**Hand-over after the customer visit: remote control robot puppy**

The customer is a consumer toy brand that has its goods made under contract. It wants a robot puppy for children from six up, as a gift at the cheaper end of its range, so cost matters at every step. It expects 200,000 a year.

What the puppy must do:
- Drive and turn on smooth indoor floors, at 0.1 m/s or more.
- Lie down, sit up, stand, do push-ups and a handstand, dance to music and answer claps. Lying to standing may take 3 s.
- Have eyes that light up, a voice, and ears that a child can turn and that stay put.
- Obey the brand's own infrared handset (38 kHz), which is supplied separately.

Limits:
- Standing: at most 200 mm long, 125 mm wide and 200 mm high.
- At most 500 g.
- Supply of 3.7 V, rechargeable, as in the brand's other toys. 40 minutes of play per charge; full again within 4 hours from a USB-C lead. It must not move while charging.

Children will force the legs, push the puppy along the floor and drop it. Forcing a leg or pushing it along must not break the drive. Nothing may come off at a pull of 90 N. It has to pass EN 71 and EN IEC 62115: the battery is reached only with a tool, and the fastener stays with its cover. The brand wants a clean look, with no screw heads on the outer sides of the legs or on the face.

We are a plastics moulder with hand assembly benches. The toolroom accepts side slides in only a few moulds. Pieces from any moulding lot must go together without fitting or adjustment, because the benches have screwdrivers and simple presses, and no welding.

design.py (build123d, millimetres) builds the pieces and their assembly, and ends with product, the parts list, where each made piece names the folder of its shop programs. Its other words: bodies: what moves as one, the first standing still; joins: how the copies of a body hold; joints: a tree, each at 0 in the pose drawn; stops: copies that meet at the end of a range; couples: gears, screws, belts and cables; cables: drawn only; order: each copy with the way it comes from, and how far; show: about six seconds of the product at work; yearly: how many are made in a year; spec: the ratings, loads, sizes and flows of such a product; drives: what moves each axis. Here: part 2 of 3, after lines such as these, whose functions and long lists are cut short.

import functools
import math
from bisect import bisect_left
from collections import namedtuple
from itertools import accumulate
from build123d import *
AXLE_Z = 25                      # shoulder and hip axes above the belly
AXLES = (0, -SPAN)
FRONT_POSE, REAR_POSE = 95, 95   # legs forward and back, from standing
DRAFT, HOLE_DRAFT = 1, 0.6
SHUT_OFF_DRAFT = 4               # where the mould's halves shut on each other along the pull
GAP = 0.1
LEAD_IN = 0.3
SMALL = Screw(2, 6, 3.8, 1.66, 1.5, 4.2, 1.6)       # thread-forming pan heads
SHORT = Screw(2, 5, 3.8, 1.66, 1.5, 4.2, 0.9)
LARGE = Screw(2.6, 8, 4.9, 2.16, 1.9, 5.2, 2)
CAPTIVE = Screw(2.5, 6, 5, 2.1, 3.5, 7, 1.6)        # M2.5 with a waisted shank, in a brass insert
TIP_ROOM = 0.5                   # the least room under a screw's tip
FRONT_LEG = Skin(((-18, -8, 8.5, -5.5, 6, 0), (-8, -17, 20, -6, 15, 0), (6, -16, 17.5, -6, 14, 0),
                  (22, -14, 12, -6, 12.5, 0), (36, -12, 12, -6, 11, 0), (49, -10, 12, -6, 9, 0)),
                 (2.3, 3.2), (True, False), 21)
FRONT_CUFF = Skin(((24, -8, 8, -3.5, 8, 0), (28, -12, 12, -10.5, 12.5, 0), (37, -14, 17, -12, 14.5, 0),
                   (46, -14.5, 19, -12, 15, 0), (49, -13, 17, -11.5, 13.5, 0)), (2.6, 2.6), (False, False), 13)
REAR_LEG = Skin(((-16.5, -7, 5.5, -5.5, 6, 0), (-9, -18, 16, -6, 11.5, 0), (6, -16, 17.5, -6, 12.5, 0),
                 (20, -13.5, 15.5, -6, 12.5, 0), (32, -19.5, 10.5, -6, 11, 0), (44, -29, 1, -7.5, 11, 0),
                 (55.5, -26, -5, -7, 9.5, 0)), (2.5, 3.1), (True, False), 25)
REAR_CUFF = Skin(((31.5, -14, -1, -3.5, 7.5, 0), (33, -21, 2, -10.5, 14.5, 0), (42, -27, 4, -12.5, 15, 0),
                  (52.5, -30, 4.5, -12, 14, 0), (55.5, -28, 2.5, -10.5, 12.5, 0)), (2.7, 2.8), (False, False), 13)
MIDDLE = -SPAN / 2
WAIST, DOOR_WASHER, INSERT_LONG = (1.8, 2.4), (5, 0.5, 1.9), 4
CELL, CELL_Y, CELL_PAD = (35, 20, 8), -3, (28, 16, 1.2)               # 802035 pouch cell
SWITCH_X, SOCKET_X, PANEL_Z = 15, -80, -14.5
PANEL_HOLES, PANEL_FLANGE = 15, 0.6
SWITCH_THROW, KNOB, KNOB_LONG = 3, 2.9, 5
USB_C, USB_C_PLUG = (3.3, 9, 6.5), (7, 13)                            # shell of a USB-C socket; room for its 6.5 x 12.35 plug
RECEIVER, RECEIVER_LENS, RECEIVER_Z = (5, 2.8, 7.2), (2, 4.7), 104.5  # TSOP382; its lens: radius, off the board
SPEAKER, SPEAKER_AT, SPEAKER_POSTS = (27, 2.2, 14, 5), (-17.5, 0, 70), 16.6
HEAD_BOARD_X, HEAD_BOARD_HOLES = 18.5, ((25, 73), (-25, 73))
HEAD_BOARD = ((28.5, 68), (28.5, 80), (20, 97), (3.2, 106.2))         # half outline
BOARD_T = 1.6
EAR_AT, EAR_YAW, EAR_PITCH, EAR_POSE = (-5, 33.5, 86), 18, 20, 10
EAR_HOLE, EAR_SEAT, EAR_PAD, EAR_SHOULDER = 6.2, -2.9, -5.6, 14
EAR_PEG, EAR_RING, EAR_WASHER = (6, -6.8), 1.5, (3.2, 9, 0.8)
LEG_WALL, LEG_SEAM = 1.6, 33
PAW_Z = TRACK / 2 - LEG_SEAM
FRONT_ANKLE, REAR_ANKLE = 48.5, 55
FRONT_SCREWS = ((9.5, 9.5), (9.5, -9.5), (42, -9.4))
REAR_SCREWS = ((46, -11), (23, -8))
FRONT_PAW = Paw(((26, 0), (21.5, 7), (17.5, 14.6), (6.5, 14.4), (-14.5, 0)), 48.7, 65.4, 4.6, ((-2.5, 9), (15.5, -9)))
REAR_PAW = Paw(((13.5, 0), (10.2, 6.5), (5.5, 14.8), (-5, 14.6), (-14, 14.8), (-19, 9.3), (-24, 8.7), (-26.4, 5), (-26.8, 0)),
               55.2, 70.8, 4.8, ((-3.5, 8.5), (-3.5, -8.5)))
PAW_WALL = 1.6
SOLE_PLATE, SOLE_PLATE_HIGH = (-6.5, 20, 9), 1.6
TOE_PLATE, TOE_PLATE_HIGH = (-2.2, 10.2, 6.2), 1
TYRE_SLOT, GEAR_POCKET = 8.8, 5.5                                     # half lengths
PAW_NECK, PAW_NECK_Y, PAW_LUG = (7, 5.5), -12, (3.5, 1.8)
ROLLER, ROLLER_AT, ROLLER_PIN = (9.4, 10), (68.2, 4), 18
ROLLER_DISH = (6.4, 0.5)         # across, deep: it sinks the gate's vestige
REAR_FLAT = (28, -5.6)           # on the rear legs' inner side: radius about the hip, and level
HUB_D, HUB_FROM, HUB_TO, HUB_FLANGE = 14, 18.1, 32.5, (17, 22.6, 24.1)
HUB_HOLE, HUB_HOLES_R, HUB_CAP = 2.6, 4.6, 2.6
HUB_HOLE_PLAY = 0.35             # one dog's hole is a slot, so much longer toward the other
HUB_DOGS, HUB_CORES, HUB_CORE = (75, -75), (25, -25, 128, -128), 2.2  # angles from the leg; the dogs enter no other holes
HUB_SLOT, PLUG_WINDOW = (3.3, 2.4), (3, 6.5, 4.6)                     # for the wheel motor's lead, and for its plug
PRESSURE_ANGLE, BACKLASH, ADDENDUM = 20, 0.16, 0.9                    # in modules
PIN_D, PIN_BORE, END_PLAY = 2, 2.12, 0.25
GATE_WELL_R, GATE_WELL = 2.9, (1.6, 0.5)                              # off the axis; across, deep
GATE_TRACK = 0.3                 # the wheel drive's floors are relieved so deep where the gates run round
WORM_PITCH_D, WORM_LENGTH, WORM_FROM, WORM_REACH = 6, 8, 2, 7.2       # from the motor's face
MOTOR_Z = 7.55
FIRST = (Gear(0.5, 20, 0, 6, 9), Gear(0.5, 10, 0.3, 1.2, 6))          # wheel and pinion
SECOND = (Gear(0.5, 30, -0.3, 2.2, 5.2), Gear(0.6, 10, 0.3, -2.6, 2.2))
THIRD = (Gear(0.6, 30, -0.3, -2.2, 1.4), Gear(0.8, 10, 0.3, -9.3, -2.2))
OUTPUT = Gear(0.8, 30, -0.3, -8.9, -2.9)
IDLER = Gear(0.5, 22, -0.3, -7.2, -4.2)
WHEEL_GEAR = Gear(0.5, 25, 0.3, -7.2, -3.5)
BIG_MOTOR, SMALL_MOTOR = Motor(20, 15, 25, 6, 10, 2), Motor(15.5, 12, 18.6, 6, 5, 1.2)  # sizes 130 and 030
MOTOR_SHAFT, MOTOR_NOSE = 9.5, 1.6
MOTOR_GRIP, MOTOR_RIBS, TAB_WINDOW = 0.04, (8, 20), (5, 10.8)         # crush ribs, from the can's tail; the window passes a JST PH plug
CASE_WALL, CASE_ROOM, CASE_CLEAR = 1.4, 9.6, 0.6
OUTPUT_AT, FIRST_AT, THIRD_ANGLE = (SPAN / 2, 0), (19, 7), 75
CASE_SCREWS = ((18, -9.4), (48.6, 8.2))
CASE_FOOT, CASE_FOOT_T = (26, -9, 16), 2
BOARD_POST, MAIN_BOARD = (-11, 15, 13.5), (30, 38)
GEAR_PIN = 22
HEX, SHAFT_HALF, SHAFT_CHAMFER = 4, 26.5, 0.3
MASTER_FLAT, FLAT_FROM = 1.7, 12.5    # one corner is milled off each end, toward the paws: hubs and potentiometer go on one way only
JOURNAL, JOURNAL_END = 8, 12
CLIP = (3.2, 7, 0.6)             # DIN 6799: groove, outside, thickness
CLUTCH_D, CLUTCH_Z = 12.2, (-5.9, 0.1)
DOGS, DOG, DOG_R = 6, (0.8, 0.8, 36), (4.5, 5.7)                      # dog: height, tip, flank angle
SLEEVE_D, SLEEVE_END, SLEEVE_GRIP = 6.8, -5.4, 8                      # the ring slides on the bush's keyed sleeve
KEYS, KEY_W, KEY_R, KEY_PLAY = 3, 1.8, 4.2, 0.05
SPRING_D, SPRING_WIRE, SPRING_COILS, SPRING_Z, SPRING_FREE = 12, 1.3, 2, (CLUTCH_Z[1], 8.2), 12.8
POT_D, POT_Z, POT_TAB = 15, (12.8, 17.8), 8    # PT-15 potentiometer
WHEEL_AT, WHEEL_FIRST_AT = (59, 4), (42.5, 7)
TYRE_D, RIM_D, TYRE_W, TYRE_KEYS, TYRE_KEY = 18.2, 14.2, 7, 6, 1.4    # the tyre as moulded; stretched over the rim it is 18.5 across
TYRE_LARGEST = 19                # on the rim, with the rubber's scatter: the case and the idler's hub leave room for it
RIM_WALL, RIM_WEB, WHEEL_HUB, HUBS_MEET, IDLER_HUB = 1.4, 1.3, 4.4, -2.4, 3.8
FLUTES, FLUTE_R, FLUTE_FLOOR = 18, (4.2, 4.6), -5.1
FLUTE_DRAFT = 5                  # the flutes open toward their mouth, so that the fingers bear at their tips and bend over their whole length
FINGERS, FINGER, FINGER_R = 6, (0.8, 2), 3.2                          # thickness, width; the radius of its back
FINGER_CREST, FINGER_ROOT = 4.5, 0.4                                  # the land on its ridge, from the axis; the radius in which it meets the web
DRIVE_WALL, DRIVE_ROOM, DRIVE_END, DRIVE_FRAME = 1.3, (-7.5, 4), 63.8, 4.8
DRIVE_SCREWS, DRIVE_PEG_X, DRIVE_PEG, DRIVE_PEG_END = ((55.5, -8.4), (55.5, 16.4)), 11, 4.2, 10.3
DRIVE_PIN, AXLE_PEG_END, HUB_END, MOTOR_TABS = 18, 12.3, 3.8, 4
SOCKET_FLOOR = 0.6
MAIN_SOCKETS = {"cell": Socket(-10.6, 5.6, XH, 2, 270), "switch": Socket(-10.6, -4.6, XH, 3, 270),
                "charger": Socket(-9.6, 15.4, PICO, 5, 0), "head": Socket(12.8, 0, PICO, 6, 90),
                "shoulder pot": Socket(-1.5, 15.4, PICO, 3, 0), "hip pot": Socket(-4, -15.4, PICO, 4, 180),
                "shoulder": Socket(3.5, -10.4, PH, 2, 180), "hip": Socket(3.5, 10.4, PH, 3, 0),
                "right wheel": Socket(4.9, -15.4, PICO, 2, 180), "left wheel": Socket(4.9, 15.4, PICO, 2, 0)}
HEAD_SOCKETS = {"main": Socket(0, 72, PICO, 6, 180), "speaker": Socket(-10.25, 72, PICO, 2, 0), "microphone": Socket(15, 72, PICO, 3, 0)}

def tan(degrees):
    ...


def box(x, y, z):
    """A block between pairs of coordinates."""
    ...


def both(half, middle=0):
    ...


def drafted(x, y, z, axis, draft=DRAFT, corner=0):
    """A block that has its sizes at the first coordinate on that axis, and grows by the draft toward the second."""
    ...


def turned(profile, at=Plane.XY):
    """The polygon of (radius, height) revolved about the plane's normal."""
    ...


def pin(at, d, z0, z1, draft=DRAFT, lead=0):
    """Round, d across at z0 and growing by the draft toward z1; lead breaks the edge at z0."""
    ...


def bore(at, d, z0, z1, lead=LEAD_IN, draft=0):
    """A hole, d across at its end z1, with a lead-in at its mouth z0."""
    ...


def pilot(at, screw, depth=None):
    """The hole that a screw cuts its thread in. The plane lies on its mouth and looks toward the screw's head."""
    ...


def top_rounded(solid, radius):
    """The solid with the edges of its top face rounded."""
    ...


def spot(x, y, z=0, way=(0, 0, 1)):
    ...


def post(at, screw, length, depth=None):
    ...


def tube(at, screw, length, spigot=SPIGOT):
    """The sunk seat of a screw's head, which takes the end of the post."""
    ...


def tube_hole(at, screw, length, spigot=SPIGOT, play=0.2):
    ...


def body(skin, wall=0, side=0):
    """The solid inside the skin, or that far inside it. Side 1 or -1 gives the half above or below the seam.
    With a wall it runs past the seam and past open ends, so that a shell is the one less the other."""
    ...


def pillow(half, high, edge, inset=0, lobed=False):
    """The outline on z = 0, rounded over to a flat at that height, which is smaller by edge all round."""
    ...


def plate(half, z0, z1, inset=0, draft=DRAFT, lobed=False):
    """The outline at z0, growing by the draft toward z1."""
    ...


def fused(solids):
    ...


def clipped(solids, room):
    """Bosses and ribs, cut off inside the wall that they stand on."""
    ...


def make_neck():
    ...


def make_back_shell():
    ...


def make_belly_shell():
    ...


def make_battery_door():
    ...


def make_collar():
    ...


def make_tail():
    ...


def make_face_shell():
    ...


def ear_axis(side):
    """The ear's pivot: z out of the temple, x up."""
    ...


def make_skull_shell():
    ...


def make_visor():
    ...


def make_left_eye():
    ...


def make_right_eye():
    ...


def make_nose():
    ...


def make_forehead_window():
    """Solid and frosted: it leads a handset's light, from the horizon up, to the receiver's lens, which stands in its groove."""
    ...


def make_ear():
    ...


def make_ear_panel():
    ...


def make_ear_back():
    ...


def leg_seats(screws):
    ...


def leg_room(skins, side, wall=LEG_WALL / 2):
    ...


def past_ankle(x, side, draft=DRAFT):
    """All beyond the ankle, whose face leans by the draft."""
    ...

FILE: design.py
def leg_shell(skins, ankle, screws, side, fittings=(), cuts=(), floor=None):
    hub_end = HUB_TO - LEG_SEAM
    leg, cuff = (body(skin, LEG_WALL, side) for skin in skins)
    if floor:    # it closes the ankle, and meets the cuff in a round corner
        leg, cuff = ((room - floor).solid() for room in (leg, cuff))
        cuff = cuff.fillet(LEG_WALL / 2, [cuff.faces().sort_by(Axis.X)[-1].edges().sort_by(SortBy.LENGTH)[-1]])
    with BuildPart() as shell:
        add(fused([body(skin, 0, side) for skin in skins]))
        for room in (leg, cuff):
            add(room, mode=Mode.SUBTRACT)
        inside = leg_room(skins, side)
        if side > 0:
            add(clipped([*fittings, *(post(at, SMALL, 16, 7) for at in leg_seats(screws))], inside))
        else:
            inside += box((-12, ankle - 1), (-16, 16), (1, 4))
            add(clipped([pin(Plane.XY, HUB_D + 2 * LEG_WALL, hub_end + HUB_CAP, -8)], inside))
            fillet(shell.edges(Select.NEW), LEG_WALL / 2)
            add(clipped([*fittings, *(tube(at, SMALL, 14) for at in leg_seats(screws))], inside))
            add([tool for at in leg_seats(screws) for tool in tube_hole(at, SMALL, 15)], mode=Mode.SUBTRACT)
            # the hub's socket: two dogs wedge in its hole and its slot and locate it; its rim and the screw have room
            add(top_rounded(pin(Plane.XY, HUB_D + GAP, hub_end, -8), LEG_WALL / 2), mode=Mode.SUBTRACT)
            add([pin(spot(*polar(HUB_HOLES_R, a)), HUB_HOLE - 0.04, hub_end - 4, hub_end + GAP, HOLE_DRAFT, LEAD_IN) for a in HUB_DOGS])
            add(pin(Plane.XY, LARGE.d + 0.4, -2, 3, 0), mode=Mode.SUBTRACT)
        add([past_ankle(ankle, side), *cuts], mode=Mode.SUBTRACT)
    return shell.part


def drive_pegs():
    return ((DRIVE_PEG_X, WHEEL_FIRST_AT[1] - WORM_DISTANCE), WHEEL_FIRST_AT)


def front_shell(side):
    sockets = []
    for (x, y), start in zip(drive_pegs(), (1.7, DRIVE_PEG_END - 1.3)):
        at = spot(x, y, PAW_Z, (0, 0, side))
        sockets.append(pin(at, DRIVE_PEG + 2.1, start, 16) - pin(at, DRIVE_PEG + 0.25, start - GAP, 17, -HOLE_DRAFT))
    face, y = DRIVE_MOTOR
    motor_bed = drafted((face - SMALL_MOTOR.length - 0.3, face), both(5.5, y), (PAW_Z - SMALL_MOTOR.flats / 2 - GAP, -3), "Z", 30)
    near, far, wide = PLUG_WINDOW
    window = box((-near, -far), both(wide / 2), (-2, 3))
    return leg_shell((FRONT_LEG, FRONT_CUFF), FRONT_ANKLE, FRONT_SCREWS, side, sockets, [motor_bed, window] * (side < 0))


def ankle_notch(side, grow=0, reach=2):
    across = both(PAW_NECK[0] + grow, PAW_NECK_Y)
    return drafted((REAR_ANKLE - 2.2, REAR_ANKLE + reach), across, (PAW_Z + side * (PAW_NECK[1] + 1.5 * GAP + grow), -side), "Z", SHUT_OFF_DRAFT)


def rear_shell(side):
    floor = drafted((REAR_ANKLE - LEG_WALL + 0.2, REAR_ANKLE + 10), both(40), (-side * 3, side * 16), "Z", HOLE_DRAFT)
    flat = pin(Plane.XY, 2 * REAR_FLAT[0], REAR_FLAT[1], -8, 30)
    return leg_shell((REAR_LEG, REAR_CUFF), REAR_ANKLE, REAR_SCREWS, side, cuts=[ankle_notch(side)] + [flat] * (side < 0), floor=floor)


def left(shell):
    with BuildPart() as other:
        add(shell.mirror(Plane.XY))
    return other.part


@functools.cache
def make_right_front_outer():
    return front_shell(1)


@functools.cache
def make_right_front_inner():
    return front_shell(-1)


@functools.cache
def make_right_rear_outer():
    return rear_shell(1)


@functools.cache
def make_right_rear_inner():
    return rear_shell(-1)


def make_left_front_outer():
    return left(make_right_front_outer())


def make_left_front_inner():
    return left(make_right_front_inner())


def make_left_rear_outer():
    return left(make_right_rear_outer())


def make_left_rear_inner():
    return left(make_right_rear_inner())


def keyed_hexagon(across, z0, z1):
    """The cross shaft's end: a hexagon with its master flat."""
    with BuildPart() as end:
        with BuildSketch(Plane.XY.offset(z0)):
            RegularPolygon(across / 2, 6, major_radius=False)
            split(bisect_by=Plane.YZ.offset(MASTER_FLAT + (across - HEX) / 2), keep=Keep.BOTTOM)
        extrude(amount=z1 - z0)
    return end.part


def make_leg_hub():    # z along the shaft from the trunk's middle, x toward the paw
    """The hexagon carries the torque, the flange keeps it in the trunk, and the boss keeps the potentiometer in its cup."""
    flange, z0, z1 = HUB_FLANGE
    socket = keyed_hexagon(HEX - 0.04, HUB_FROM, SHAFT_HALF)
    with BuildPart() as hub:
        with BuildSketch(Plane.XZ):
            Polygon((0, HUB_FROM), (3, HUB_FROM), (3.1, z0), (flange / 2, z0), (flange / 2, z1), (HUB_D / 2, z1),
                    (HUB_D / 2 - 0.08, HUB_TO - 0.5), (HUB_D / 2 - 0.58, HUB_TO), (0, HUB_TO), align=None)
        revolve(axis=Axis.Z)
        add(socket, mode=Mode.SUBTRACT)
        add(pin(Plane.XY, 4.6, HUB_FROM - GAP, HUB_FROM + 0.6, -45), mode=Mode.SUBTRACT)
        add(pilot(spot(0, 0, HUB_TO), LARGE, 7), mode=Mode.SUBTRACT)
        with BuildSketch(Plane.XY.offset(z0)):
            with Locations(polar(HUB_HOLES_R, HUB_DOGS[0])):
                Circle(HUB_HOLE / 2)
            with Locations(polar(HUB_HOLES_R, HUB_DOGS[1])):
                SlotCenterToCenter(HUB_HOLE_PLAY, HUB_HOLE, rotation=90)
            with Locations(*(polar(HUB_HOLES_R, a) for a in HUB_CORES)):
                Circle(HUB_CORE / 2)
        extrude(amount=HUB_TO - z0, mode=Mode.SUBTRACT)
        add(drafted((-HUB_SLOT[0], -flange), both(HUB_SLOT[1] / 2), (z0 - GAP, HUB_TO + 1), "Z", HOLE_DRAFT, 0.8), mode=Mode.SUBTRACT)
    return hub.part


# ================================================================ paws: z up from the seam, x toward the toes
def paw_seam(paw):
    return (paw.top + paw.sole) / 2


def paw_half(paw, side, wall=0):
    high = (paw.sole - paw.top) / 2
    past = 0.3 * bool(wall)
    return pillow(paw.outline, side * (high - wall + past), paw.round - wall / 2, wall, True).moved(Pos(0, 0, -side * past))


def paw_seats(paw):
    return [spot(x, -y, 0, (0, 0, -1)) for x, y in paw.screws]


def paw_shell(paw, side, fittings=(), cuts=(), outside=()):
    with BuildPart() as shell:
        add([paw_half(paw, side), *outside])
        add(paw_half(paw, side, PAW_WALL), mode=Mode.SUBTRACT)
        inside = paw_half(paw, side, PAW_WALL / 2) + plate(paw.outline, 0, -side * 6, PAW_WALL + 0.3, 0, True)
        bosses = [post(at, SMALL, 10) if side > 0 else tube(at, SMALL, 10) for at in paw_seats(paw)]
        add(clipped([*fittings, *bosses], inside))
        holes = [tool for at in paw_seats(paw) for tool in tube_hole(at, SMALL, 12) if side < 0]
        add([*cuts, *holes], mode=Mode.SUBTRACT)
    return shell.part


def make_front_paw():
    deck = paw_seam(FRONT_PAW) - FRONT_PAW.top
    on_axle = paw_seam(FRONT_PAW) - WHEEL_AT[0] + DRIVE_PEG / 2 + GAP
    ribs = [drafted(both(1.8, WHEEL_AT[1]), (s * (AXLE_PEG_END - 1.3), s * (AXLE_PEG_END + 3)), (on_axle, deck), "Z", HOLE_DRAFT) for s in (1, -1)]
    opening = [drafted((-10.6, 14.4), both(5.7), (deck - 3.5, deck + 1), "Z", corner=0.8),
               drafted((-7.2, 12.2), (-6.6, DRIVE_PEG_END + 0.3), (deck - 3.5, deck + 1), "Z", corner=0.8),
               drafted(both(2.6, WHEEL_FIRST_AT[1]), (0, -DRIVE_PEG_END - 0.3), (deck - 3.5, deck + 1), "Z", corner=0.8)]
    return paw_shell(FRONT_PAW, 1, ribs, opening)


def make_front_sole():
    bottom, axle = paw_seam(FRONT_PAW) - FRONT_PAW.sole, paw_seam(FRONT_PAW) - WHEEL_AT[0]
    raised = drafted(SOLE_PLATE[:2], both(SOLE_PLATE[2]), (bottom - SOLE_PLATE_HIGH, bottom + 2.5), "Z", 10, 4)
    slot = drafted(both(TYRE_SLOT, WHEEL_AT[1]), both(TYRE_W / 2 + 0.5), (bottom + 2, bottom - 3), "Z", corner=0.5)
    pocket = drafted(both(GEAR_POCKET, WHEEL_AT[1]), (3, -DRIVE_ROOM[0]), (axle - tip_radius(WHEEL_GEAR) - 0.15, 0), "Z")    # for the wheel's gear
    x, y = FRONT_PAW.screws[0]
    web = drafted((x - 2.5, WHEEL_AT[1] - DRIVE_PEG / 2 - 0.5), (-y, -2 * y), (-0.5, bottom), "Z")
    # two forks take the axle's pegs, and locate the paw fore and aft and sideways
    forks = [drafted(both(DRIVE_PEG / 2 + 1.3, WHEEL_AT[1]), (s * (AXLE_PEG_END - 1.8), s * 16), (-0.3, bottom), "Z") for s in (1, -1)]
    under, seat = axle - DRIVE_PEG / 2 - GAP, (both(DRIVE_PEG / 2 + 0.04, WHEEL_AT[1]), both(AXLE_PEG_END + GAP))
    seats = [drafted(*seat, (under, 0), "Z", HOLE_DRAFT), drafted(*seat, (-0.8, 0), "Z", 30)]
    return paw_shell(FRONT_PAW, -1, [web, *forks], [slot, pocket, *seats], [raised])


def roller_ribs(z0, z1):
    return [drafted(both(3, ROLLER_AT[1]), (s * ROLLER[1] / 2, s * 16), (z0, z1), "Z") for s in (1, -1)]


def paw_neck(grow, z0, z1):
    return drafted(both(PAW_NECK[0] + grow, PAW_NECK_Y), both(PAW_NECK[1] + grow), (z0, z1), "Z", DRAFT, 2.5 + grow)


def lug_windows():
    """Openings in the deck, through which the mould reaches under the lugs."""
    under, near = paw_seam(REAR_PAW) - REAR_ANKLE + LEG_WALL, PAW_NECK[1] - GAP
    return [drafted(both(PAW_LUG[0] + GAP, PAW_NECK_Y), (s * near, s * (PAW_NECK[1] + PAW_LUG[1] + GAP)), (under, 3), "Z") for s in (1, -1)]


def make_rear_paw():
    deck, axle = paw_seam(REAR_PAW) - REAR_PAW.top, paw_seam(REAR_PAW) - ROLLER_AT[0]
    under = paw_seam(REAR_PAW) - REAR_ANKLE + LEG_WALL
    neck = [paw_neck(0, under + PAW_WALL, deck - 1),    # with two lugs
            drafted(both(PAW_LUG[0], PAW_NECK_Y), both(PAW_NECK[1] + PAW_LUG[1]), (under, under + PAW_WALL), "Z", -DRAFT)]
    # On each side a saddle takes the floor's load from the roller's pin: a rib along the pin into the wall, braced by two across it
    near, down, x = ROLLER[1] / 2 + 0.4, (axle + 0.4, deck), ROLLER_AT[1]
    saddles = [drafted(both(PIN_D / 2 - 0.1, x), (s * near, s * far), (low, deck), "Z", HOLE_DRAFT)
               for s in (1, -1) for far, low in ((ROLLER_PIN / 2 + 1, axle + 0.6), (16, 0.5))]
    saddles += [drafted(both(2, x), both(0.55, s * y), down, "Z", HOLE_DRAFT) for s in (1, -1) for y in (near + 0.5, ROLLER_PIN / 2 - 0.4)]
    seat = pin(upright(x, 0, axle), PIN_D + 0.04, *both(ROLLER_PIN / 2 + END_PLAY), 0)
    return paw_shell(REAR_PAW, 1, saddles, [seat, paw_neck(-PAW_WALL, under, deck - 3), *lug_windows()], neck)


def make_rear_sole():
    bottom, axle = paw_seam(REAR_PAW) - REAR_PAW.sole, paw_seam(REAR_PAW) - ROLLER_AT[0]
    raised = drafted(TOE_PLATE[:2], both(TOE_PLATE[2]), (bottom - TOE_PLATE_HIGH, bottom + 5), "Z", 3, 2.4)
    slot = [drafted(both(ROLLER[0] / 2 + 0.3, ROLLER_AT[1]), both(ROLLER[1] / 2 + 0.3), (bottom, end), "Z", corner=1) for end in (0, bottom - 2)]
    cradle = drafted(both(PIN_D / 2 + 0.03, ROLLER_AT[1]), both(ROLLER_PIN / 2 + END_PLAY), (axle - PIN_D / 2 - 0.03, -1), "Z")
    return paw_shell(REAR_PAW, -1, roller_ribs(axle + 0.3, bottom), [*slot, cradle], [raised])


def make_roller():
    dish = ROLLER[1] / 2 - ROLLER_DISH[1]
    with BuildPart() as roller:
        Cylinder(ROLLER[0] / 2, ROLLER[1])
        fillet(roller.edges().filter_by(GeomType.CIRCLE), 1)
        add([pin(Plane.XY, ROLLER_DISH[0], s * dish, s * ROLLER[1], 10) for s in (1, -1)], mode=Mode.SUBTRACT)
        add(pin_bore(*both(dish)), mode=Mode.SUBTRACT)
    return roller.part


# ================================================================ gears, all
def pitch_radius(gear):
    return gear.module * gear.teeth / 2


def tip_radius(gear):
    """The gears with a negative shift have the full addendum; the others are cut short."""
    return pitch_radius(gear) + gear.module * ((1 if gear.shift < 0 else ADDENDUM) + gear.shift)


def polar(radius, degrees, centre=(0, 0)):
    return centre[0] + radius * math.cos(math.radians(degrees)), centre[1] + radius * math.sin(math.radians(degrees))


def heading(a, b):
    return math.degrees(math.atan2(b[1] - a[1], b[0] - a[0]))


def between(a, from_a, b, from_b, way):
    """The centre at these distances from two others."""
    apart = math.dist(a, b)
    return polar(from_a, heading(a, b) + way * math.degrees(math.acos((from_a**2 + apart**2 - from_b**2) / (2 * from_a * apart))), a)


def distance(a, b):
    return pitch_radius(a) + pitch_radius(b)


def meshed(at, gear, angle, other_at, other):
    """The angle at which the other gear's teeth lie in this one's gaps."""
    way = heading(at, other_at)
    return way + 180 + (180 + (way - angle) * gear.teeth) / other.teeth


WORM_DISTANCE = pitch_radius(FIRST[0]) + WORM_PITCH_D / 2
WORM_LEAD = math.pi * FIRST[0].module
THIRD_AT = polar(distance(OUTPUT, THIRD[1]), THIRD_ANGLE, OUTPUT_AT)
SECOND_AT = between(FIRST_AT, distance(FIRST[1], SECOND[0]), THIRD_AT, distance(SECOND[1], THIRD[0]), 1)
IDLER_AT = between(WHEEL_FIRST_AT, distance(FIRST[1], IDLER), WHEEL_AT, distance(IDLER, WHEEL_GEAR), -1)
STAGES = ((FIRST_AT, FIRST), (SECOND_AT, SECOND), (THIRD_AT, THIRD))


def toothed(gear):
    """An involute spur gear, with a tooth on +x."""
    pitch, angle = pitch_radius(gear), math.radians(PRESSURE_ANGLE)
    base, root, tip = pitch * math.cos(angle), pitch - gear.module * (1.25 - gear.shift), tip_radius(gear)
    thick = gear.module * (math.pi / 2 + 2 * gear.shift * math.tan(angle) - BACKLASH / 2)

    def half(radius):
        roll = math.acos(min(base / radius, 1))
        return math.degrees(thick / (2 * pitch) + math.tan(angle) - angle - math.tan(roll) + roll)

    start, edges = max(base, root), []
    for k in range(gear.teeth):
        at, step = 360 * k / gear.teeth, 360 / gear.teeth
        for way in (-1, 1):
            edges.append(Edge.make_three_point_arc(*(polar(r, at + way * half(r)) for r in (start, (start + tip) / 2, tip))))
            if root < base:
                edges.append(Edge.make_line(*(polar(r, at + way * half(r)) for r in (root, base))))
        edges.append(Edge.make_three_point_arc(*(polar(tip, at + way * half(tip)) for way in (-1, 0, 1))))
        edges.append(Edge.make_three_point_arc(*(polar(root, at + a) for a in (half(root), step / 2, step - half(root)))))
    return Solid.extrude(Face(Wire(edges)).moved(Pos(0, 0, gear.z0)), (0, 0, gear.z1 - gear.z0))


def pin_bore(z0, z1):
    """A running fit at its middle, where the mould's two pins meet."""
    return [bore(Plane.XY, PIN_BORE, end, (z0 + z1) / 2, 0.15, HOLE_DRAFT) for end in (z0, z1)]


def gate_well(face, way):
    """It sinks the gate's vestige under a face that runs close to the case; way 1 if that face looks up."""
    across, deep = GATE_WELL
    return pin(spot(GATE_WELL_R, 0, face, (0, 0, way)), across, -deep, GAP, 10)


def gate_track(at):
    """A shallow groove under the circle on which a gear's gate runs."""
    near, far = both(GATE_WELL[0] / 2, GATE_WELL_R)
    return turned([(near - GAP, GAP), (near + GAP, -GATE_TRACK), (far - GAP, -GATE_TRACK), (far + GAP, GAP)], at)


def web_level(wheel):
    return (wheel.z0 + wheel.z1) / 2


def compound_gear(wheel, pinion):
    with BuildPart() as gear:
        add([toothed(wheel), toothed(pinion)])
        rim = pitch_radius(wheel) - 3.5 * wheel.module
        if rim > 5:    # the web is cored out between hub and rim
            with BuildSketch(Plane.XY.offset(wheel.z1)):
                Circle(rim)
                Circle(2.4, mode=Mode.SUBTRACT)
            extrude(amount=web_level(wheel) - wheel.z1, mode=Mode.SUBTRACT)
        else:
            add(gate_well(wheel.z1, 1), mode=Mode.SUBTRACT)
        add(pin_bore(pinion.z0, wheel.z1), mode=Mode.SUBTRACT)
    return gear.part


def make_worm_wheel():
    return compound_gear(*FIRST)


def make_second_gear():
    return compound_gear(*SECOND)


def make_third_gear():
    return compound_gear(*THIRD)


def make_worm():
    """One right-hand start; at z = 0 its crest lies on +x."""
    module = FIRST[0].module
    tip, root = WORM_PITCH_D / 2 + ADDENDUM * module, WORM_PITCH_D / 2 - 1.2 * module

    def half(radius):
        return 90 - 360 * (BACKLASH * module / 2 + (radius - WORM_PITCH_D / 2) * tan(PRESSURE_ANGLE)) / WORM_LEAD

    flank_ = [root + (tip - root) * k / 6 for k in range(7)]
    edges = [Edge.make_spline([Vector(*polar(r, way * half(r))) for r in flank_]) for way in (1, -1)]
    edges.append(Edge.make_three_point_arc(*(polar(tip, way * half(tip)) for way in (-1, 0, 1))))
    edges.append(Edge.make_three_point_arc(*(polar(root, a) for a in (half(root), 180, -half(root)))))
    with BuildPart() as worm:
        add(Solid.extrude_linear_with_rotation(Face(Wire(edges)), (0, 0, 0), (0, 0, WORM_LENGTH), 360 * WORM_LENGTH / WORM_LEAD))
        for end, way in ((0, 1), (WORM_LENGTH, -1)):    # the thread runs out on a cone
            add(turned([(root - 0.3, end - way * GAP), (tip + 0.2, end - way * GAP), (tip + 0.2, end + way * 1.4)]), mode=Mode.SUBTRACT)
        add(bore(Plane.XY, PIN_D - 0.05, 0, WORM_LENGTH + 1, 0.2), mode=Mode.SUBTRACT)
    return worm.part


def dogs(room=0):
    """The clutch's ramped teeth, which point down from the ring's face. They sit on their flanks, without play; the pockets have room elsewhere."""
    high, tip, flank_ = DOG
    corners = [(tip / 2 + (high + z) / tan(flank_), z) for z in (GAP, -high - room)]
    shape = [(DOG_R[0] - room, y, CLUTCH_Z[0] + z) for y, z in [*corners, *((-y, z) for y, z in corners[::-1])]]
    dog = Solid.extrude(Face(Wire.make_polygon(shape)), (DOG_R[1] - DOG_R[0] + 2 * room, 0, 0))
    return [dog.rotate(Axis.Z, 360 * k / DOGS) for k in range(DOGS)]


def make_output_gear():
    with BuildPart() as gear:
        add([toothed(OUTPUT), pin(Plane.XY, JOURNAL, -JOURNAL_END, OUTPUT.z0, 0, LEAD_IN)])
        add(pin(Plane.XY, JOURNAL + 2, END_PLAY - CASE_ROOM, OUTPUT.z0, 0))
        with BuildSketch(Plane.XY.offset(OUTPUT.z1)):
            Circle(pitch_radius(OUTPUT) - 3.2)
        extrude(amount=CLUTCH_Z[0] - GAP - OUTPUT.z1, mode=Mode.SUBTRACT)
        add([*dogs(0.15), bore(Plane.XY, HEX / math.cos(math.pi / 6) + 0.15, -JOURNAL_END, 0)], mode=Mode.SUBTRACT)
    return gear.part


def keyed_sleeve(z0, z1, grow=0, play=0):
    key = drafted((HEX / 2 + 0.5, KEY_R + grow), both(KEY_W / 2 + play), (z0, z1), "Z", HOLE_DRAFT)
    return [pin(Plane.XY, SLEEVE_D + 2 * grow, z0, z1, HOLE_DRAFT), *(key.rotate(Axis.Z, 30 + 360 * k / KEYS) for k in range(KEYS))]


def make_clutch_ring():
    with BuildPart() as ring:
        add([pin(Plane.XY, CLUTCH_D, CLUTCH_Z[1], CLUTCH_Z[0], -DRAFT), *dogs()])
        add(keyed_sleeve(*CLUTCH_Z, GAP, KEY_PLAY), mode=Mode.SUBTRACT)
        add(pin(Plane.XY, SLEEVE_D, CLUTCH_Z[1] - 0.5, CLUTCH_Z[1], 45), mode=Mode.SUBTRACT)
    return ring.part


def make_spring_bush():
    seat, r, shoulder, grip = SPRING_Z[1], JOURNAL / 2, CASE_ROOM - END_PLAY, SLEEVE_END + SLEEVE_GRIP
    with BuildPart() as bush:
        with BuildSketch(Plane.XZ):
            Polygon((0, seat), (SPRING_D / 2, seat), (SPRING_D / 2 + 0.05, shoulder), (r, shoulder),
                    (r, JOURNAL_END - LEAD_IN), (r - LEAD_IN, JOURNAL_END), (0, JOURNAL_END), align=None)
        revolve(axis=Axis.Z)
        add(keyed_sleeve(SLEEVE_END, seat))
        with BuildSketch(Plane.XY.offset(SLEEVE_END)):
            RegularPolygon((HEX - 0.03) / 2, 6, major_radius=False)
        extrude(amount=SLEEVE_GRIP, mode=Mode.SUBTRACT)
        add([pin(Plane.XY, 4.7, grip, JOURNAL_END, HOLE_DRAFT), pin(Plane.XY, 4.6, SLEEVE_END - GAP, SLEEVE_END + 0.4, -45)], mode=Mode.SUBTRACT)
    return bush.part


def make_clutch_spring():
    with BuildPart() as spring:
        with BuildSketch():
            Circle(SPRING_D / 2)
            Circle(SPRING_D / 2 - SPRING_WIRE, mode=Mode.SUBTRACT)
        extrude(amount=SPRING_Z[1] - SPRING_Z[0])
    return spring.part


def make_cross_shaft():
    with BuildPart() as shaft:
        with BuildSketch():
            RegularPolygon(HEX / 2, 6, major_radius=False)
        extrude(amount=SHAFT_HALF, both=True)
        with BuildSketch(Plane.XZ):
            for s in (1, -1):
                with Locations((CLIP[0] / 2 + 1, s * (JOURNAL_END + 0.35))):
                    Rectangle(2, CLIP[2] + 0.1)
                end = HEX / 2 - SHAFT_CHAMFER
                Polygon(*((r, s * z) for r, z in ((end, SHAFT_HALF), (end + 1, SHAFT_HALF - 1), (end + 1, SHAFT_HALF))[::s]), align=None)
        revolve(axis=Axis.Z, mode=Mode.SUBTRACT)
        add([box((MASTER_FLAT, HEX), both(HEX), (s * FLAT_FROM, s * SHAFT_HALF)) for s in (1, -1)], mode=Mode.SUBTRACT)
    return shaft.part


def make_idler():
    with BuildPart() as idler:
        add([toothed(IDLER), pin(Plane.XY, IDLER_HUB, HUB_END, IDLER.z1, HOLE_DRAFT)])
        add([*pin_bore(IDLER.z0, HUB_END), gate_well(IDLER.z0, -1)], mode=Mode.SUBTRACT)
    return idler.part


def tyre_keys(z0, z1, lead=0):
    """Round ribs along the rim, which drive the tyre."""
    return [pin(spot(*polar(RIM_D / 2 - 0.2, 360 * k / TYRE_KEYS)), TYRE_KEY, z0, z1, 0, lead) for k in range(TYRE_KEYS)]


def make_wheel_gear():
    with BuildPart() as gear:
        add(toothed(WHEEL_GEAR))
        for z in (FLUTE_FLOOR, WHEEL_GEAR.z1):
            grow = (z - FLUTE_FLOOR) * tan(FLUTE_DRAFT)
            with BuildSketch(Plane.XY.offset(z)):
                Polygon(*(polar(FLUTE_R[1 - k % 2] + grow, 180 * k / FLUTES) for k in range(2 * FLUTES)), align=None)
        loft(ruled=True, mode=Mode.SUBTRACT)
        add(pin(Plane.XY, WHEEL_HUB - 0.2, HUBS_MEET - 0.05, FLUTE_FLOOR, HOLE_DRAFT))
        add([*pin_bore(WHEEL_GEAR.z0, HUBS_MEET - 0.05), gate_well(WHEEL_GEAR.z0, -1)], mode=Mode.SUBTRACT)
    return gear.part


def finger(z, grow):
    """A blade with a ridge that fits a flute."""
    back, front, half = FINGER_R - grow, FINGER_R + FINGER[0] + grow, FINGER[1] / 2 + grow
    ridge, (crest, beside) = FLUTE_R[1] - 0.04 + grow, polar(FLUTE_R[0], 180 / FLUTES)
    foot = min((ridge - front) * beside / (FLUTE_R[1] - crest), half - GAP)
    land = FINGER_CREST + grow
    side = [(back, half), (front - 2 * GAP, half), (front, foot), (land, foot * (ridge - land) / (ridge - front))]
    return Wire.make_polygon([(x, y, z) for x, y in [*side, *((x, -y) for x, y in side[::-1])]])


def make_wheel():
    edge, web, tips = WHEEL_GEAR.z1 + GAP, TYRE_W / 2 - RIM_WEB, FLUTE_FLOOR + 0.2
    blade = Solid.make_loft([finger(tips, 0), finger(web, (web - tips) * tan(HOLE_DRAFT))], ruled=True)
    with BuildPart() as wheel:
        add([pin(Plane.XY, RIM_D, TYRE_W / 2, edge, 0, LEAD_IN), *tyre_keys(TYRE_W / 2 - 0.5, edge, LEAD_IN)])
        add(pin(Plane.XY, RIM_D - 2 * RIM_WALL, web, edge, HOLE_DRAFT), mode=Mode.SUBTRACT)
        add(pin(Plane.XY, WHEEL_HUB - 0.5, HUBS_MEET, HUB_END, HOLE_DRAFT))
        add([blade.rotate(Axis.Z, 360 * k / FINGERS) for k in range(FINGERS)])
        fillet(wheel.edges().filter_by(GeomType.LINE).filter_by_position(Axis.Z, *both(GAP, web)), FINGER_ROOT)
        add(pin_bore(HUBS_MEET, HUB_END), mode=Mode.SUBTRACT)
    return wheel.part


def make_tyre():
    with BuildPart() as tyre:
        Cylinder(TYRE_D / 2, TYRE_W)
        fillet(tyre.edges().filter_by(GeomType.CIRCLE), 0.8)
        Hole(RIM_D / 2 - 0.2)    # it is stretched over the rim
        add(tyre_keys(*both(TYRE_W)), mode=Mode.SUBTRACT)
    return tyre.part


# ================================================================ gear cases
MOTOR_Y = FIRST_AT[1] - WORM_DISTANCE
MOTOR_X = FIRST_AT[0] - WORM_REACH
MOTOR_ROOM = MOTOR_Z + BIG_MOTOR.flats / 2 + 0.05


def chamber(grow, way):
    """The room round one train, rounded at its floor; way 1 is the half on its worm's side."""
    draft, top = -DRAFT, CASE_ROOM + grow
    start = 0 if grow else -1
    wheels = [(OUTPUT_AT, OUTPUT), *((at, stage[0]) for at, stage in STAGES)]
    rooms = [pin(spot(way * x, y), 2 * (tip_radius(gear) + CASE_CLEAR + grow), start, top, draft) for (x, y), gear in wheels]
    worm = (way * (MOTOR_X + 1.3 - grow), way * (MOTOR_X + WORM_FROM + WORM_LENGTH + 1 + grow))
    rooms.append(drafted(worm, both(4.1 + grow, MOTOR_Y), (start, (MOTOR_Z + 4 if way > 0 else CASE_ROOM) + grow), "Z", draft))
    return [top_rounded(room, CASE_WALL / 2 + grow) for room in rooms]

def motor_slot(x, d):
    """A U for the motor's nose or tail, open to the seam."""
    return [drafted(x, both(d / 2 + 0.05, MOTOR_Y), (MOTOR_Z, -1), "Z"), pin(Plane((0, MOTOR_Y, MOTOR_Z), (0, 0, 1), (1, 0, 0)), d + GAP, *x, 0)]


def crush_rib(x, way):
    """It grips the motor's can, so that each half holds its own motor while the case is closed."""
    r, slope = BIG_MOTOR.d / 2 - MOTOR_GRIP, tan(HOLE_DRAFT)
    corners = [(r + 0.5, 1.5), *((r + (MOTOR_Z - z) * slope, z) for z in (4, MOTOR_ROOM + GAP)), (r + 0.5, MOTOR_ROOM + GAP)]
    return Solid.extrude(Face(Wire.make_polygon([(x - 0.6, MOTOR_Y + way * y, z) for y, z in corners])), (1.2, 0, 0))


def upright(x, y, z):
    return Plane((x, y, z), (1, 0, 0), (0, 1, 0))


def make_gear_case():
    """One half; the same piece, turned about the upright, is the other."""
    tail = MOTOR_X - BIG_MOTOR.length
    pot = spot(-OUTPUT_AT[0], 0)
    with BuildPart() as case:
        add(chamber(CASE_WALL, 1) + chamber(CASE_WALL, -1))
        housing = (tail - BIG_MOTOR.tail_long - 1.6, MOTOR_X + 2.9), both(BIG_MOTOR.d / 2 + 1.6, MOTOR_Y)
        add(top_rounded(drafted(*housing, (0, MOTOR_ROOM + CASE_WALL), "Z", -DRAFT, 2), CASE_WALL))
        for x, y in CASE_SCREWS:
            add([pin(spot(x, y), LARGE.boss + 0.8, 0, LARGE.floor, -DRAFT), pin(spot(-x, y), LARGE.boss, 7, 0)])
            for way, high in ((1, LARGE.floor), (-1, 7)):    # webs to the nearest walls
                add(drafted((way * (x - 4.5), way * (x + 1)), (y - 2.3, y + (2.3 if y > 0 else 3.8)), (high - 0.3, 0), "Z"))
        for way in (1, -1):
            add(pin(spot(way * OUTPUT_AT[0], 0), JOURNAL + 3.2, JOURNAL_END - GAP, CASE_ROOM))
            add([pin(spot(way * x, y), 4.6, GEAR_PIN / 2 + 1.3, CASE_ROOM) for (x, y), _ in STAGES])
        # the potentiometer's cup, the foot and the main board's post
        add(pin(pot, POT_D + 2.8, POT_Z[1], CASE_ROOM + 0.5) - [bore(pot, POT_D + 0.2, POT_Z[1], POT_Z[0], draft=HOLE_DRAFT), pin(pot, POT_D - 2.4, 9, 14)])
        add(drafted(both(POT_TAB / 2, -OUTPUT_AT[0]), (4, 11), (POT_Z[0], 19), "Z"), mode=Mode.SUBTRACT)
        x, y, z = CASE_FOOT
        add(drafted(both(3.2, x), (y, y + CASE_FOOT_T), (z + 3.2, CASE_ROOM - 1), "Z", HOLE_DRAFT))
        add(pin(upright(*BOARD_POST), SMALL.boss, 0, MOTOR_Y + BIG_MOTOR.d / 2 + 0.6 - BOARD_POST[1]))
        add(chamber(0, 1) + chamber(0, -1), mode=Mode.SUBTRACT)
        pocket = (tail - 0.05, MOTOR_X + 0.05), both(BIG_MOTOR.d / 2 + GAP, MOTOR_Y)
        room = drafted(*pocket, (MOTOR_ROOM, -1), "Z", HOLE_DRAFT)    # rounded along the can; its ends seat the motor
        room = room.fillet(CASE_WALL / 2, room.faces().sort_by(Axis.Z)[-1].edges().sort_by(SortBy.LENGTH)[-2:])
        add([room, drafted(*pocket, (0.9, -GAP), "Z", 30)], mode=Mode.SUBTRACT)
        add([crush_rib(tail + x, way) for x in MOTOR_RIBS for way in (1, -1)])
        add(motor_slot((MOTOR_X - 1, MOTOR_X + 2), BIG_MOTOR.nose) + motor_slot((tail + 1, tail - BIG_MOTOR.tail_long - 0.3), BIG_MOTOR.tail), mode=Mode.SUBTRACT)
        add(drafted((tail - 1.5, tail + 0.4), (3, 9.4), (CASE_ROOM, -1), "Z"), mode=Mode.SUBTRACT)    # no web between motor and worm wheel
        add(drafted(both(TAB_WINDOW[0] / 2, tail + 3), both(TAB_WINDOW[1] / 2, MOTOR_Y), (MOTOR_ROOM - 1, 20), "Z"), mode=Mode.SUBTRACT)
        for way in (1, -1):
            for (x, y), (wheel, pinion) in STAGES:
                face = (wheel.z1 if way > 0 else -pinion.z0) + 0.15
                add(pin(spot(way * x, y), 4.1, face, CASE_ROOM + GAP))
                add(bore(spot(way * x, y), PIN_D, face, GEAR_PIN / 2 + END_PLAY, 0.4, HOLE_DRAFT), mode=Mode.SUBTRACT)
            add(bore(spot(way * OUTPUT_AT[0], 0), JOURNAL + 0.2, CASE_ROOM, 14), mode=Mode.SUBTRACT)
        for x, y in CASE_SCREWS:
            add([*tube_hole(spot(x, y), LARGE, 18, 0), pilot(spot(-x, y, 0, (0, 0, -1)), LARGE, 8)], mode=Mode.SUBTRACT)
        add(pilot(upright(*BOARD_POST), SMALL, SMALL.length - BOARD_T + TIP_ROOM), mode=Mode.SUBTRACT)
        add(pin(upright(*CASE_FOOT), LARGE.d + 0.2, -1, 3, 0), mode=Mode.SUBTRACT)
    return case.part


DRIVE_MOTOR = (WHEEL_FIRST_AT[0] - WORM_REACH, WHEEL_FIRST_AT[1] - WORM_DISTANCE)


def drive_chamber(side, grow):
    start = 0 if grow else -side
    shallow, deep = DRIVE_ROOM[1] + grow, (DRIVE_ROOM[1] if side > 0 else -DRIVE_ROOM[0]) + grow
    rounds = [(WHEEL_AT, TYRE_LARGEST / 2, shallow), (WHEEL_FIRST_AT, tip_radius(FIRST[0]), shallow), (IDLER_AT, tip_radius(IDLER), deep)]
    rounds += [(WHEEL_AT, tip_radius(WHEEL_GEAR), deep), (WHEEL_FIRST_AT, tip_radius(FIRST[1]), deep)] * (side < 0)
    rooms = [pin(spot(*at), 2 * (radius + 0.45 + grow), start, side * high, -DRAFT) for at, radius, high in rounds]
    worm = (DRIVE_MOTOR[0] + 1.3 - grow, DRIVE_MOTOR[0] + WORM_FROM + WORM_LENGTH + 0.8 + grow)
    return rooms + [drafted(worm, both(3.85 + grow, DRIVE_MOTOR[1]), (start, side * shallow), "Z", -DRAFT)]


def drive_case(side):
    face, y = DRIVE_MOTOR
    tail, along = face - SMALL_MOTOR.length, Plane((0, y, 0), (0, 0, 1), (1, 0, 0))
    room = DRIVE_ROOM[side > 0]
    with BuildPart() as case:
        add(drive_chamber(side, DRIVE_WALL))
        add(pin(along, SMALL_MOTOR.d + 2.6, tail - SMALL_MOTOR.tail_long - 1.2, face + 1.3, 0)
            & drafted((tail - SMALL_MOTOR.tail_long - 1.1, face + 1.25), both(12, y), (0, side * DRIVE_FRAME), "Z", -DRAFT))
        add([drafted((DRIVE_PEG_X, tail), both(2.6, y), (0, side * 1.6), "Z", -DRAFT), pin(spot(DRIVE_PEG_X, y), 4.6, 0, side * 1.6, -DRAFT)])
        add(pin(spot(DRIVE_PEG_X, y), DRIVE_PEG, side * 5, 0, lead=LEAD_IN))
        add([pin(spot(*at), DRIVE_PEG, side * end, room, HOLE_DRAFT, LEAD_IN) for at, end in ((WHEEL_FIRST_AT, DRIVE_PEG_END), (WHEEL_AT, AXLE_PEG_END))])
        add(pin(spot(*IDLER_AT), DRIVE_PEG, room + side * 2.4, room))
        for x, at in DRIVE_SCREWS:
            high = SMALL.floor if side > 0 else -5
            add([pin(spot(x, at), SMALL.boss + 0.2, high, 0), drafted(both(1.2, x + 0.6), (at, (at + WHEEL_AT[1]) / 2), (high, 0), "Z")])
        add(drive_chamber(side, 0), mode=Mode.SUBTRACT)
        gated = [WHEEL_AT] if side > 0 else [WHEEL_AT, IDLER_AT]
        add([gate_track(spot(*at, room, (0, 0, -side))) for at in gated], mode=Mode.SUBTRACT)
        can = pin(along, SMALL_MOTOR.d + GAP, tail - 1, face + 1, 0) & drafted((tail - 0.03, face + 0.03), both(12, y), (side * (DRIVE_FRAME + GAP), -side), "Z")
        add([can, pin(along, SMALL_MOTOR.nose + GAP, face, face + 2, 0),
             pin(along, SMALL_MOTOR.tail + 0.2, tail - SMALL_MOTOR.tail_long - GAP, tail, 0)], mode=Mode.SUBTRACT)
        add([box((tail - 4, tail), both(0.9, at), both(1)) for at in both(MOTOR_TABS, y)], mode=Mode.SUBTRACT)
        thrust = (FIRST[0].z1 if side > 0 else FIRST[1].z0) - MOTOR_Z + side * 0.15
        add(pin(spot(*WHEEL_FIRST_AT), 4.1, thrust, room + side * GAP))
        mouths = [(WHEEL_FIRST_AT, thrust, DRIVE_PIN / 2), (WHEEL_AT, room, DRIVE_PIN / 2), (IDLER_AT, room, abs(room) + 1.25)]
        add([bore(spot(*at), PIN_D, mouth, side * (end + END_PLAY), 0.15, HOLE_DRAFT) for at, mouth, end in mouths], mode=Mode.SUBTRACT)
        for at in DRIVE_SCREWS:
            add(tube_hole(spot(*at), SMALL, 8, 0) if side > 0 else pilot(spot(*at), SMALL, 6), mode=Mode.SUBTRACT)
        add(past_ankle(DRIVE_END, side, SHUT_OFF_DRAFT), mode=Mode.SUBTRACT)
    return case.part


def make_drive_cover():
    return drive_case(1)


def make_drive_case():
    return drive_case(-1)


# ================================================================ boards
def main_board_holes():
    return [(s * BOARD_POST[0], -s * BOARD_POST[2]) for s in (1, -1)]


def make_main_board():
    with BuildPart() as board:
        with BuildSketch():
            RectangleRounded(*MAIN_BOARD, 1)
            with Locations(*main_board_holes()):
                Circle(SMALL.d / 2 + GAP, mode=Mode.SUBTRACT)
        extrude(amount=BOARD_T)
    return board.part


def head_board_outline():
    return [*HEAD_BOARD, *((-y, z) for y, z in HEAD_BOARD[::-1])]


def make_head_board():
    with BuildPart() as board:
        with BuildSketch():
            Polygon(*head_board_outline(), align=None)
            with Locations(*HEAD_BOARD_HOLES):
                Circle(SMALL.d / 2 + GAP, mode=Mode.SUBTRACT)
        extrude(amount=BOARD_T)
    return board.part


# ================================================================ bought parts
def make_screw(screw):
    r, head = screw.d / 2, screw.head / 2
    shank = [(r / 5, -screw.length), (r, 0.8 * screw.d - screw.length), (r, 0)]
    if screw is CAPTIVE:
        shank = [(r - 0.3, -screw.length), (r, 0.3 - screw.length), (r, -WAIST[1]), (WAIST[0] / 2, -WAIST[1]), (WAIST[0] / 2, 0)]
    with BuildPart() as made:
        with BuildSketch(Plane.XZ):
            Polygon((0, -screw.length), *shank, (head, 0), (head, 0.58 * screw.high), (0.68 * head, screw.high), (0, screw.high), align=None)
        revolve(axis=Axis.Z)
        with BuildSketch(Plane.XY.offset(screw.high)):    # cross recess
            Rectangle(screw.d, screw.d / 4)
            Rectangle(screw.d / 4, screw.d)
        extrude(amount=-screw.high / 2, mode=Mode.SUBTRACT)
    return made.part


def make_insert():
    with BuildPart() as insert:
        Cylinder(CAPTIVE.pilot / 2, INSERT_LONG, align=(Align.CENTER, Align.CENTER, Align.MAX))
        Hole(CAPTIVE.d / 2)
    return insert.part


def make_pin(length):
    with BuildPart() as made:
        Cylinder(PIN_D / 2, length, align=(Align.CENTER, Align.CENTER, Align.MIN))
        chamfer(made.edges().filter_by(GeomType.CIRCLE), 0.2)
    return made.part


def make_clip():
    groove, outside, thick = CLIP
    with BuildPart() as clip:
        with BuildSketch():
            Circle(outside / 2)
            Circle(groove / 2, mode=Mode.SUBTRACT)
            with Locations((outside / 2, 0)):
                Rectangle(outside, 0.85 * groove, mode=Mode.SUBTRACT)
        extrude(amount=thick)
    return clip.part


def make_motor(motor):
    """The can: its shaft along +z from the face, its flats toward y."""
    with BuildPart() as can:
        with BuildSketch():
            Circle(motor.d / 2)
            Rectangle(motor.d, motor.flats, mode=Mode.INTERSECT)
        extrude(amount=-motor.length)
        add([pin(Plane.XY, motor.nose, MOTOR_NOSE, 0, 0), pin(Plane.XY, motor.tail, -motor.length - motor.tail_long, -motor.length, 0)])
        for x in both(MOTOR_TABS):    # solder tabs
            if motor is BIG_MOTOR:
                add(box(both(0.8, x), (motor.flats / 2 - 1, motor.flats / 2 + 2), both(0.2, 2.5 - motor.length)))
            else:
                add(box(both(0.2, x), both(0.7), (-motor.length, -motor.length - 3)))
        add([pin(Plane.XY, PIN_D + 0.06, 2, -motor.length - 0.6, 0), pin(Plane.XY, motor.flats - 3.6, -2.9, 5.9 - motor.length, 0)], mode=Mode.SUBTRACT)
    return can.part


def make_rotor(motor):
    with BuildPart() as rotor:
        add([pin(Plane.XY, PIN_D, MOTOR_SHAFT, -motor.length - 0.5, 0, 0.2), pin(Plane.XY, motor.flats - 4, -3, 6 - motor.length, 0)])
    return rotor.part


def make_pot():
    z0, z1 = POT_Z
    with BuildPart() as pot:
        add([pin(Plane.XY, POT_D, z0, z1, 0), box(both(POT_TAB / 2), (5, 9.5), (z0, z0 + 2.5))])
        add([box(both(0.4, x), (9, 12), (z0 + 1, z0 + 1.4)) for x in (-2.5, 0, 2.5)])
        add([pin(Plane.XY, 6.5, z0, z1, 0), pin(Plane.XY, 11.2, z0 + 1.4, z1 - 1.4, 0)], mode=Mode.SUBTRACT)
    return pot.part


def make_pot_rotor():
    z0, z1 = POT_Z
    hole = keyed_hexagon(HEX, z0, z1)
    with BuildPart() as rotor:
        add([pin(Plane.XY, 6.3, z0, z1, 0), pin(Plane.XY, 11, z0 + 1.5, z1 - 1.5, 0)])
        add(hole, mode=Mode.SUBTRACT)
    return rotor.part


def panel_flange():
    with BuildPart() as flange:
        with BuildSketch():
            RectangleRounded(5.6, PANEL_HOLES + 4.6, 1)
            with Locations(*((0, y) for y in both(PANEL_HOLES / 2))):
                Circle(SHORT.d / 2 + GAP, mode=Mode.SUBTRACT)
        extrude(amount=PANEL_FLANGE)
    return flange.part


def make_switch():
    with BuildPart() as switch:
        add([panel_flange(), box(both(2.8), both(5.3), (0, 5.4))])
        add([box(both(0.6), both(0.2, y), (5, 8)) for y in (-3, 0, 3)])
        add([box(both(KNOB / 2 + GAP), both((KNOB + SWITCH_THROW) / 2), (-1, 2)), box(both(2.1), both(4.6), (0.9, 3.6))], mode=Mode.SUBTRACT)
    return switch.part


def make_switch_knob():
    with BuildPart() as knob:
        add([box(both(KNOB / 2), both(KNOB / 2), (-KNOB_LONG, 1)), box(both(2), both(3), (1, 3.5))])
    return knob.part


def make_charging_socket():
    with BuildPart() as socket:
        add([panel_flange(), box(both(2.4), both(5), (0, 4))])
        with BuildSketch():
            SlotOverall(USB_C[1], USB_C[0], rotation=90)
        extrude(amount=-USB_C[2])
        with BuildSketch(Plane.XY.offset(-USB_C[2])):    # the mouth, 8.34 x 2.56 x 6.2, and its tongue
            SlotOverall(8.34, 2.56, rotation=90)
            Rectangle(0.7, 6.7, mode=Mode.SUBTRACT)
        extrude(amount=6.2, mode=Mode.SUBTRACT)
    return socket.part


def make_block(size):
    with BuildPart() as block:
        Box(*size, align=(Align.CENTER, Align.CENTER, Align.MIN))
        fillet(block.edges().filter_by(Axis.X), 0.8)
    return block.part


def make_cell_pad():
    with BuildPart() as pad:
        Box(*CELL_PAD, align=(Align.CENTER, Align.CENTER, Align.MAX))
    return pad.part


def make_speaker():
    d, frame, magnet, high = SPEAKER
    with BuildPart() as speaker:
        with BuildSketch(Plane.XZ):
            Polygon((0, 1.2), (4, 1.6), (d / 2 - 1.5, 0.5), (d / 2 - 1.5, 0), (d / 2, 0), (d / 2, frame), (magnet / 2, frame + 0.8),
                    (magnet / 2, high), (0, high), align=None)
        revolve(axis=Axis.Z)
    return speaker.part


def make_disc(d, high, hole=0):
    with BuildPart() as disc:
        Cylinder(d / 2, high, align=(Align.CENTER, Align.CENTER, Align.MIN))
        if hole:
            Hole(hole / 2)
    return disc.part


def make_receiver():    # on the head board's face, looking along y
    (wide, thick, long), (radius, off) = RECEIVER, RECEIVER_LENS
    with BuildPart() as receiver:
        Box(wide, thick, long, align=(Align.CENTER, Align.CENTER, Align.MIN))
        with Locations((0, thick / 2, off)):
            Sphere(radius)
    return receiver.part


def connector(socket, inset, z0, z1):
    series = socket.series
    return box(both((socket.poles - 1) * series.pitch / 2 + series.ends - inset), (series.across[0] + inset, series.across[1] - inset), (z0, z1))


def connector_key(socket, half):
    series = socket.series
    return box(both(half), (series.across[1] - 1.5 * series.wall, series.across[1]), (series.high / 2, series.high))


def make_socket(socket):
    series = socket.series
    with BuildPart() as header:
        add(connector(socket, 0, 0, series.high))
        add([connector(socket, series.wall, SOCKET_FLOOR, series.high), connector_key(socket, 0.6)], mode=Mode.SUBTRACT)
    return header.part


def make_plug(socket):
    series = socket.series
    with BuildPart() as plug:
        add([connector(socket, series.wall - 0.01, SOCKET_FLOOR, series.mated), connector_key(socket, 0.5)])
        add(connector(socket, GAP, series.mated - 0.8, series.mated))    # the grip
    return plug.part


def make_ear_ring():
    with BuildPart() as ring:
        Torus((EAR_PEG[0] + EAR_RING) / 2, EAR_RING / 2)
    return ring.part


# ================================================================ places
def turn(degrees):
    return Rot(0, 0, degrees)


BODY = Pos(0, 0, AXLE_Z)
CASES = [BODY * Pos(MIDDLE, 0, 0) * Rot(0, 0, a) * Plane.XZ.location for a in (0, 180)]    # front and rear train
SHAFTS = [case * Pos(*OUTPUT_AT) * turn(pose - 90) for case, pose in zip(CASES, (FRONT_POSE, REAR_POSE))]
SIDES = (-1, 1)    # right, left


def leg_place(axle, swing, side):
    """Both legs of a pair have z toward the right, so the left one is the mirrored shell."""
    return BODY * Pos(axle, side * LEG_SEAM, 0) * Plane.XZ.location * turn(swing - 90)


FRONT_LEGS = [leg_place(AXLES[0], FRONT_POSE, side) for side in SIDES]
REAR_LEGS = [leg_place(AXLES[1], -REAR_POSE, side) for side in SIDES]
FRONT_FEET, REAR_FEET = ([leg * Pos(0, 0, -side * PAW_Z) for leg, side in zip(legs, SIDES)] for legs in (FRONT_LEGS, REAR_LEGS))
FRONT_PAWS, REAR_PAWS = ([foot * Plane((paw_seam(paw), 0, 0), (0, 1, 0), (-1, 0, 0)).location for foot in feet]
                         for paw, feet in ((FRONT_PAW, FRONT_FEET), (REAR_PAW, REAR_FEET)))
OUTWARD = [leg * Rot(90 + 90 * side, 0, 0) for legs in (FRONT_LEGS, REAR_LEGS) for leg, side in zip(legs, SIDES)]
EARS = [BODY * ear_axis(side).location * turn(-side * EAR_POSE) for side in SIDES]

# every gear is turned so that its teeth lie in its neighbour's gaps
THIRD_TURN = meshed(OUTPUT_AT, OUTPUT, FRONT_POSE - 90, THIRD_AT, THIRD[1])
SECOND_TURN = meshed(THIRD_AT, THIRD[0], THIRD_TURN, SECOND_AT, SECOND[1])
FIRST_TURN = meshed(SECOND_AT, SECOND[0], SECOND_TURN, FIRST_AT, FIRST[1])
IDLER_TURN = meshed(WHEEL_AT, WHEEL_GEAR, 0, IDLER_AT, IDLER)
WHEEL_FIRST_TURN = meshed(IDLER_AT, IDLER, IDLER_TURN, WHEEL_FIRST_AT, FIRST[1])
MOTORS = ([case * Plane((MOTOR_X, MOTOR_Y, MOTOR_Z), (0, 1, 0), (1, 0, 0)).location for case in CASES]
          + [foot * Plane((*DRIVE_MOTOR, 0), (0, 1, 0), (1, 0, 0)).location for foot in FRONT_FEET])
WORMS = [motor * Pos(0, 0, WORM_FROM) * turn(180 - 360 * (WORM_REACH - WORM_FROM) / WORM_LEAD - (angle + 90) * FIRST[0].teeth)
         for motor, angle in zip(MOTORS, (FIRST_TURN,) * 2 + (WHEEL_FIRST_TURN,) * 2)]
MAIN_BOARD_AT = BODY * Pos(MIDDLE, 0, BOARD_POST[1])
HEAD_BOARD_AT = BODY * Plane((HEAD_BOARD_X, 0, 0), (0, -1, 0), (-1, 0, 0)).location
SWITCH_AT = BODY * Pos(SWITCH_X, 0, PANEL_Z)
SOCKETS = [(board * Pos(socket.x, socket.y, BOARD_T) * turn(socket.angle), socket)
           for board, sockets in ((MAIN_BOARD_AT, MAIN_SOCKETS), (HEAD_BOARD_AT, HEAD_SOCKETS)) for socket in sockets.values()]


def connectors(make, series, poles):
    return [at * make(socket) for at, socket in SOCKETS if (socket.series, socket.poles) == (series, poles)]


def screws(frames, seats, floor):
    return [frame * at.offset(floor).location for frame in frames for at in seats]


def leg_screws(legs, holes):
    return [leg * spot(x, y, side * SMALL.floor, (0, 0, side)).location for leg, side in zip(legs, SIDES) for x, y in holes]


if __name__ == "__main__":
    small, short, large = (make_screw(screw) for screw in (SMALL, SHORT, LARGE))
    gear_case, shaft, hub, clip, worm = make_gear_case(), make_cross_shaft(), make_leg_hub(), make_clip(), make_worm()
    worm_wheel, second, third, output = make_worm_wheel(), make_second_gear(), make_third_gear(), make_output_gear()
    clutch, spring, bush, pot, pot_rotor = make_clutch_ring(), make_clutch_spring(), make_spring_bush(), make_pot(), make_pot_rotor()
    drive, cover, idler, wheel, tyre = make_drive_case(), make_drive_cover(), make_idler(), make_wheel(), make_tyre()
    wheel_gear = make_wheel_gear()
    front_paw, front_sole, rear_paw, rear_sole = make_front_paw(), make_front_sole(), make_rear_paw(), make_rear_sole()
    ear, ear_back, ear_panel, roller = make_ear(), make_ear_back(), make_ear_panel(), make_roller()
    idler_pin = DRIVE_ROOM[1] - DRIVE_ROOM[0] + 2.5
    assembly = Compound(children=[
        BODY * make_belly_shell(),  # Belly shell-1
        BODY * make_back_shell(),  # Back shell-1
        BODY * make_battery_door(),  # Battery door-1
        BODY * make_neck(),  # Neck-1
        BODY * make_collar(),  # Collar-1
        BODY * make_tail(),  # Tail-1
        BODY * make_face_shell(),  # Face shell-1
        BODY * make_skull_shell(),  # Skull shell-1
        BODY * make_visor(),  # Visor-1
        BODY * make_right_eye(),  # Right eye-1
        BODY * make_left_eye(),  # Left eye-1
        BODY * make_nose(),  # Nose-1
        BODY * make_forehead_window(),  # Forehead window-1
        *[at * ear for at in EARS],  # Ear
        *[at * ear_back for at in EARS],  # Ear back
        *[at * ear_panel for at in EARS],  # Ear panel
        *[at * Pos(0, 0, (EAR_PAD + EAR_PEG[1]) / 2) * make_ear_ring() for at in EARS],  # Ear friction ring
        *[at * Pos(0, 0, EAR_PEG[1] - EAR_WASHER[2]) * make_disc(EAR_WASHER[1], EAR_WASHER[2], EAR_WASHER[0]) for at in EARS],  # Ear washer
        FRONT_LEGS[0] * make_right_front_outer(),  # Right front outer-1
        FRONT_LEGS[0] * make_right_front_inner(),  # Right front inner-1
        FRONT_LEGS[1] * make_left_front_outer(),  # Left front outer-1
        FRONT_LEGS[1] * make_left_front_inner(),  # Left front inner-1
        REAR_LEGS[0] * make_right_rear_outer(),  # Right rear outer-1
        REAR_LEGS[0] * make_right_rear_inner(),  # Right rear inner-1
        REAR_LEGS[1] * make_left_rear_outer(),  # Left rear outer-1
        REAR_LEGS[1] * make_left_rear_inner(),  # Left rear inner-1
        *[at * front_paw for at in FRONT_PAWS],  # Front paw
        *[at * front_sole for at in FRONT_PAWS],  # Front sole
        *[at * rear_paw for at in REAR_PAWS],  # Rear paw
        *[at * rear_sole for at in REAR_PAWS],  # Rear sole
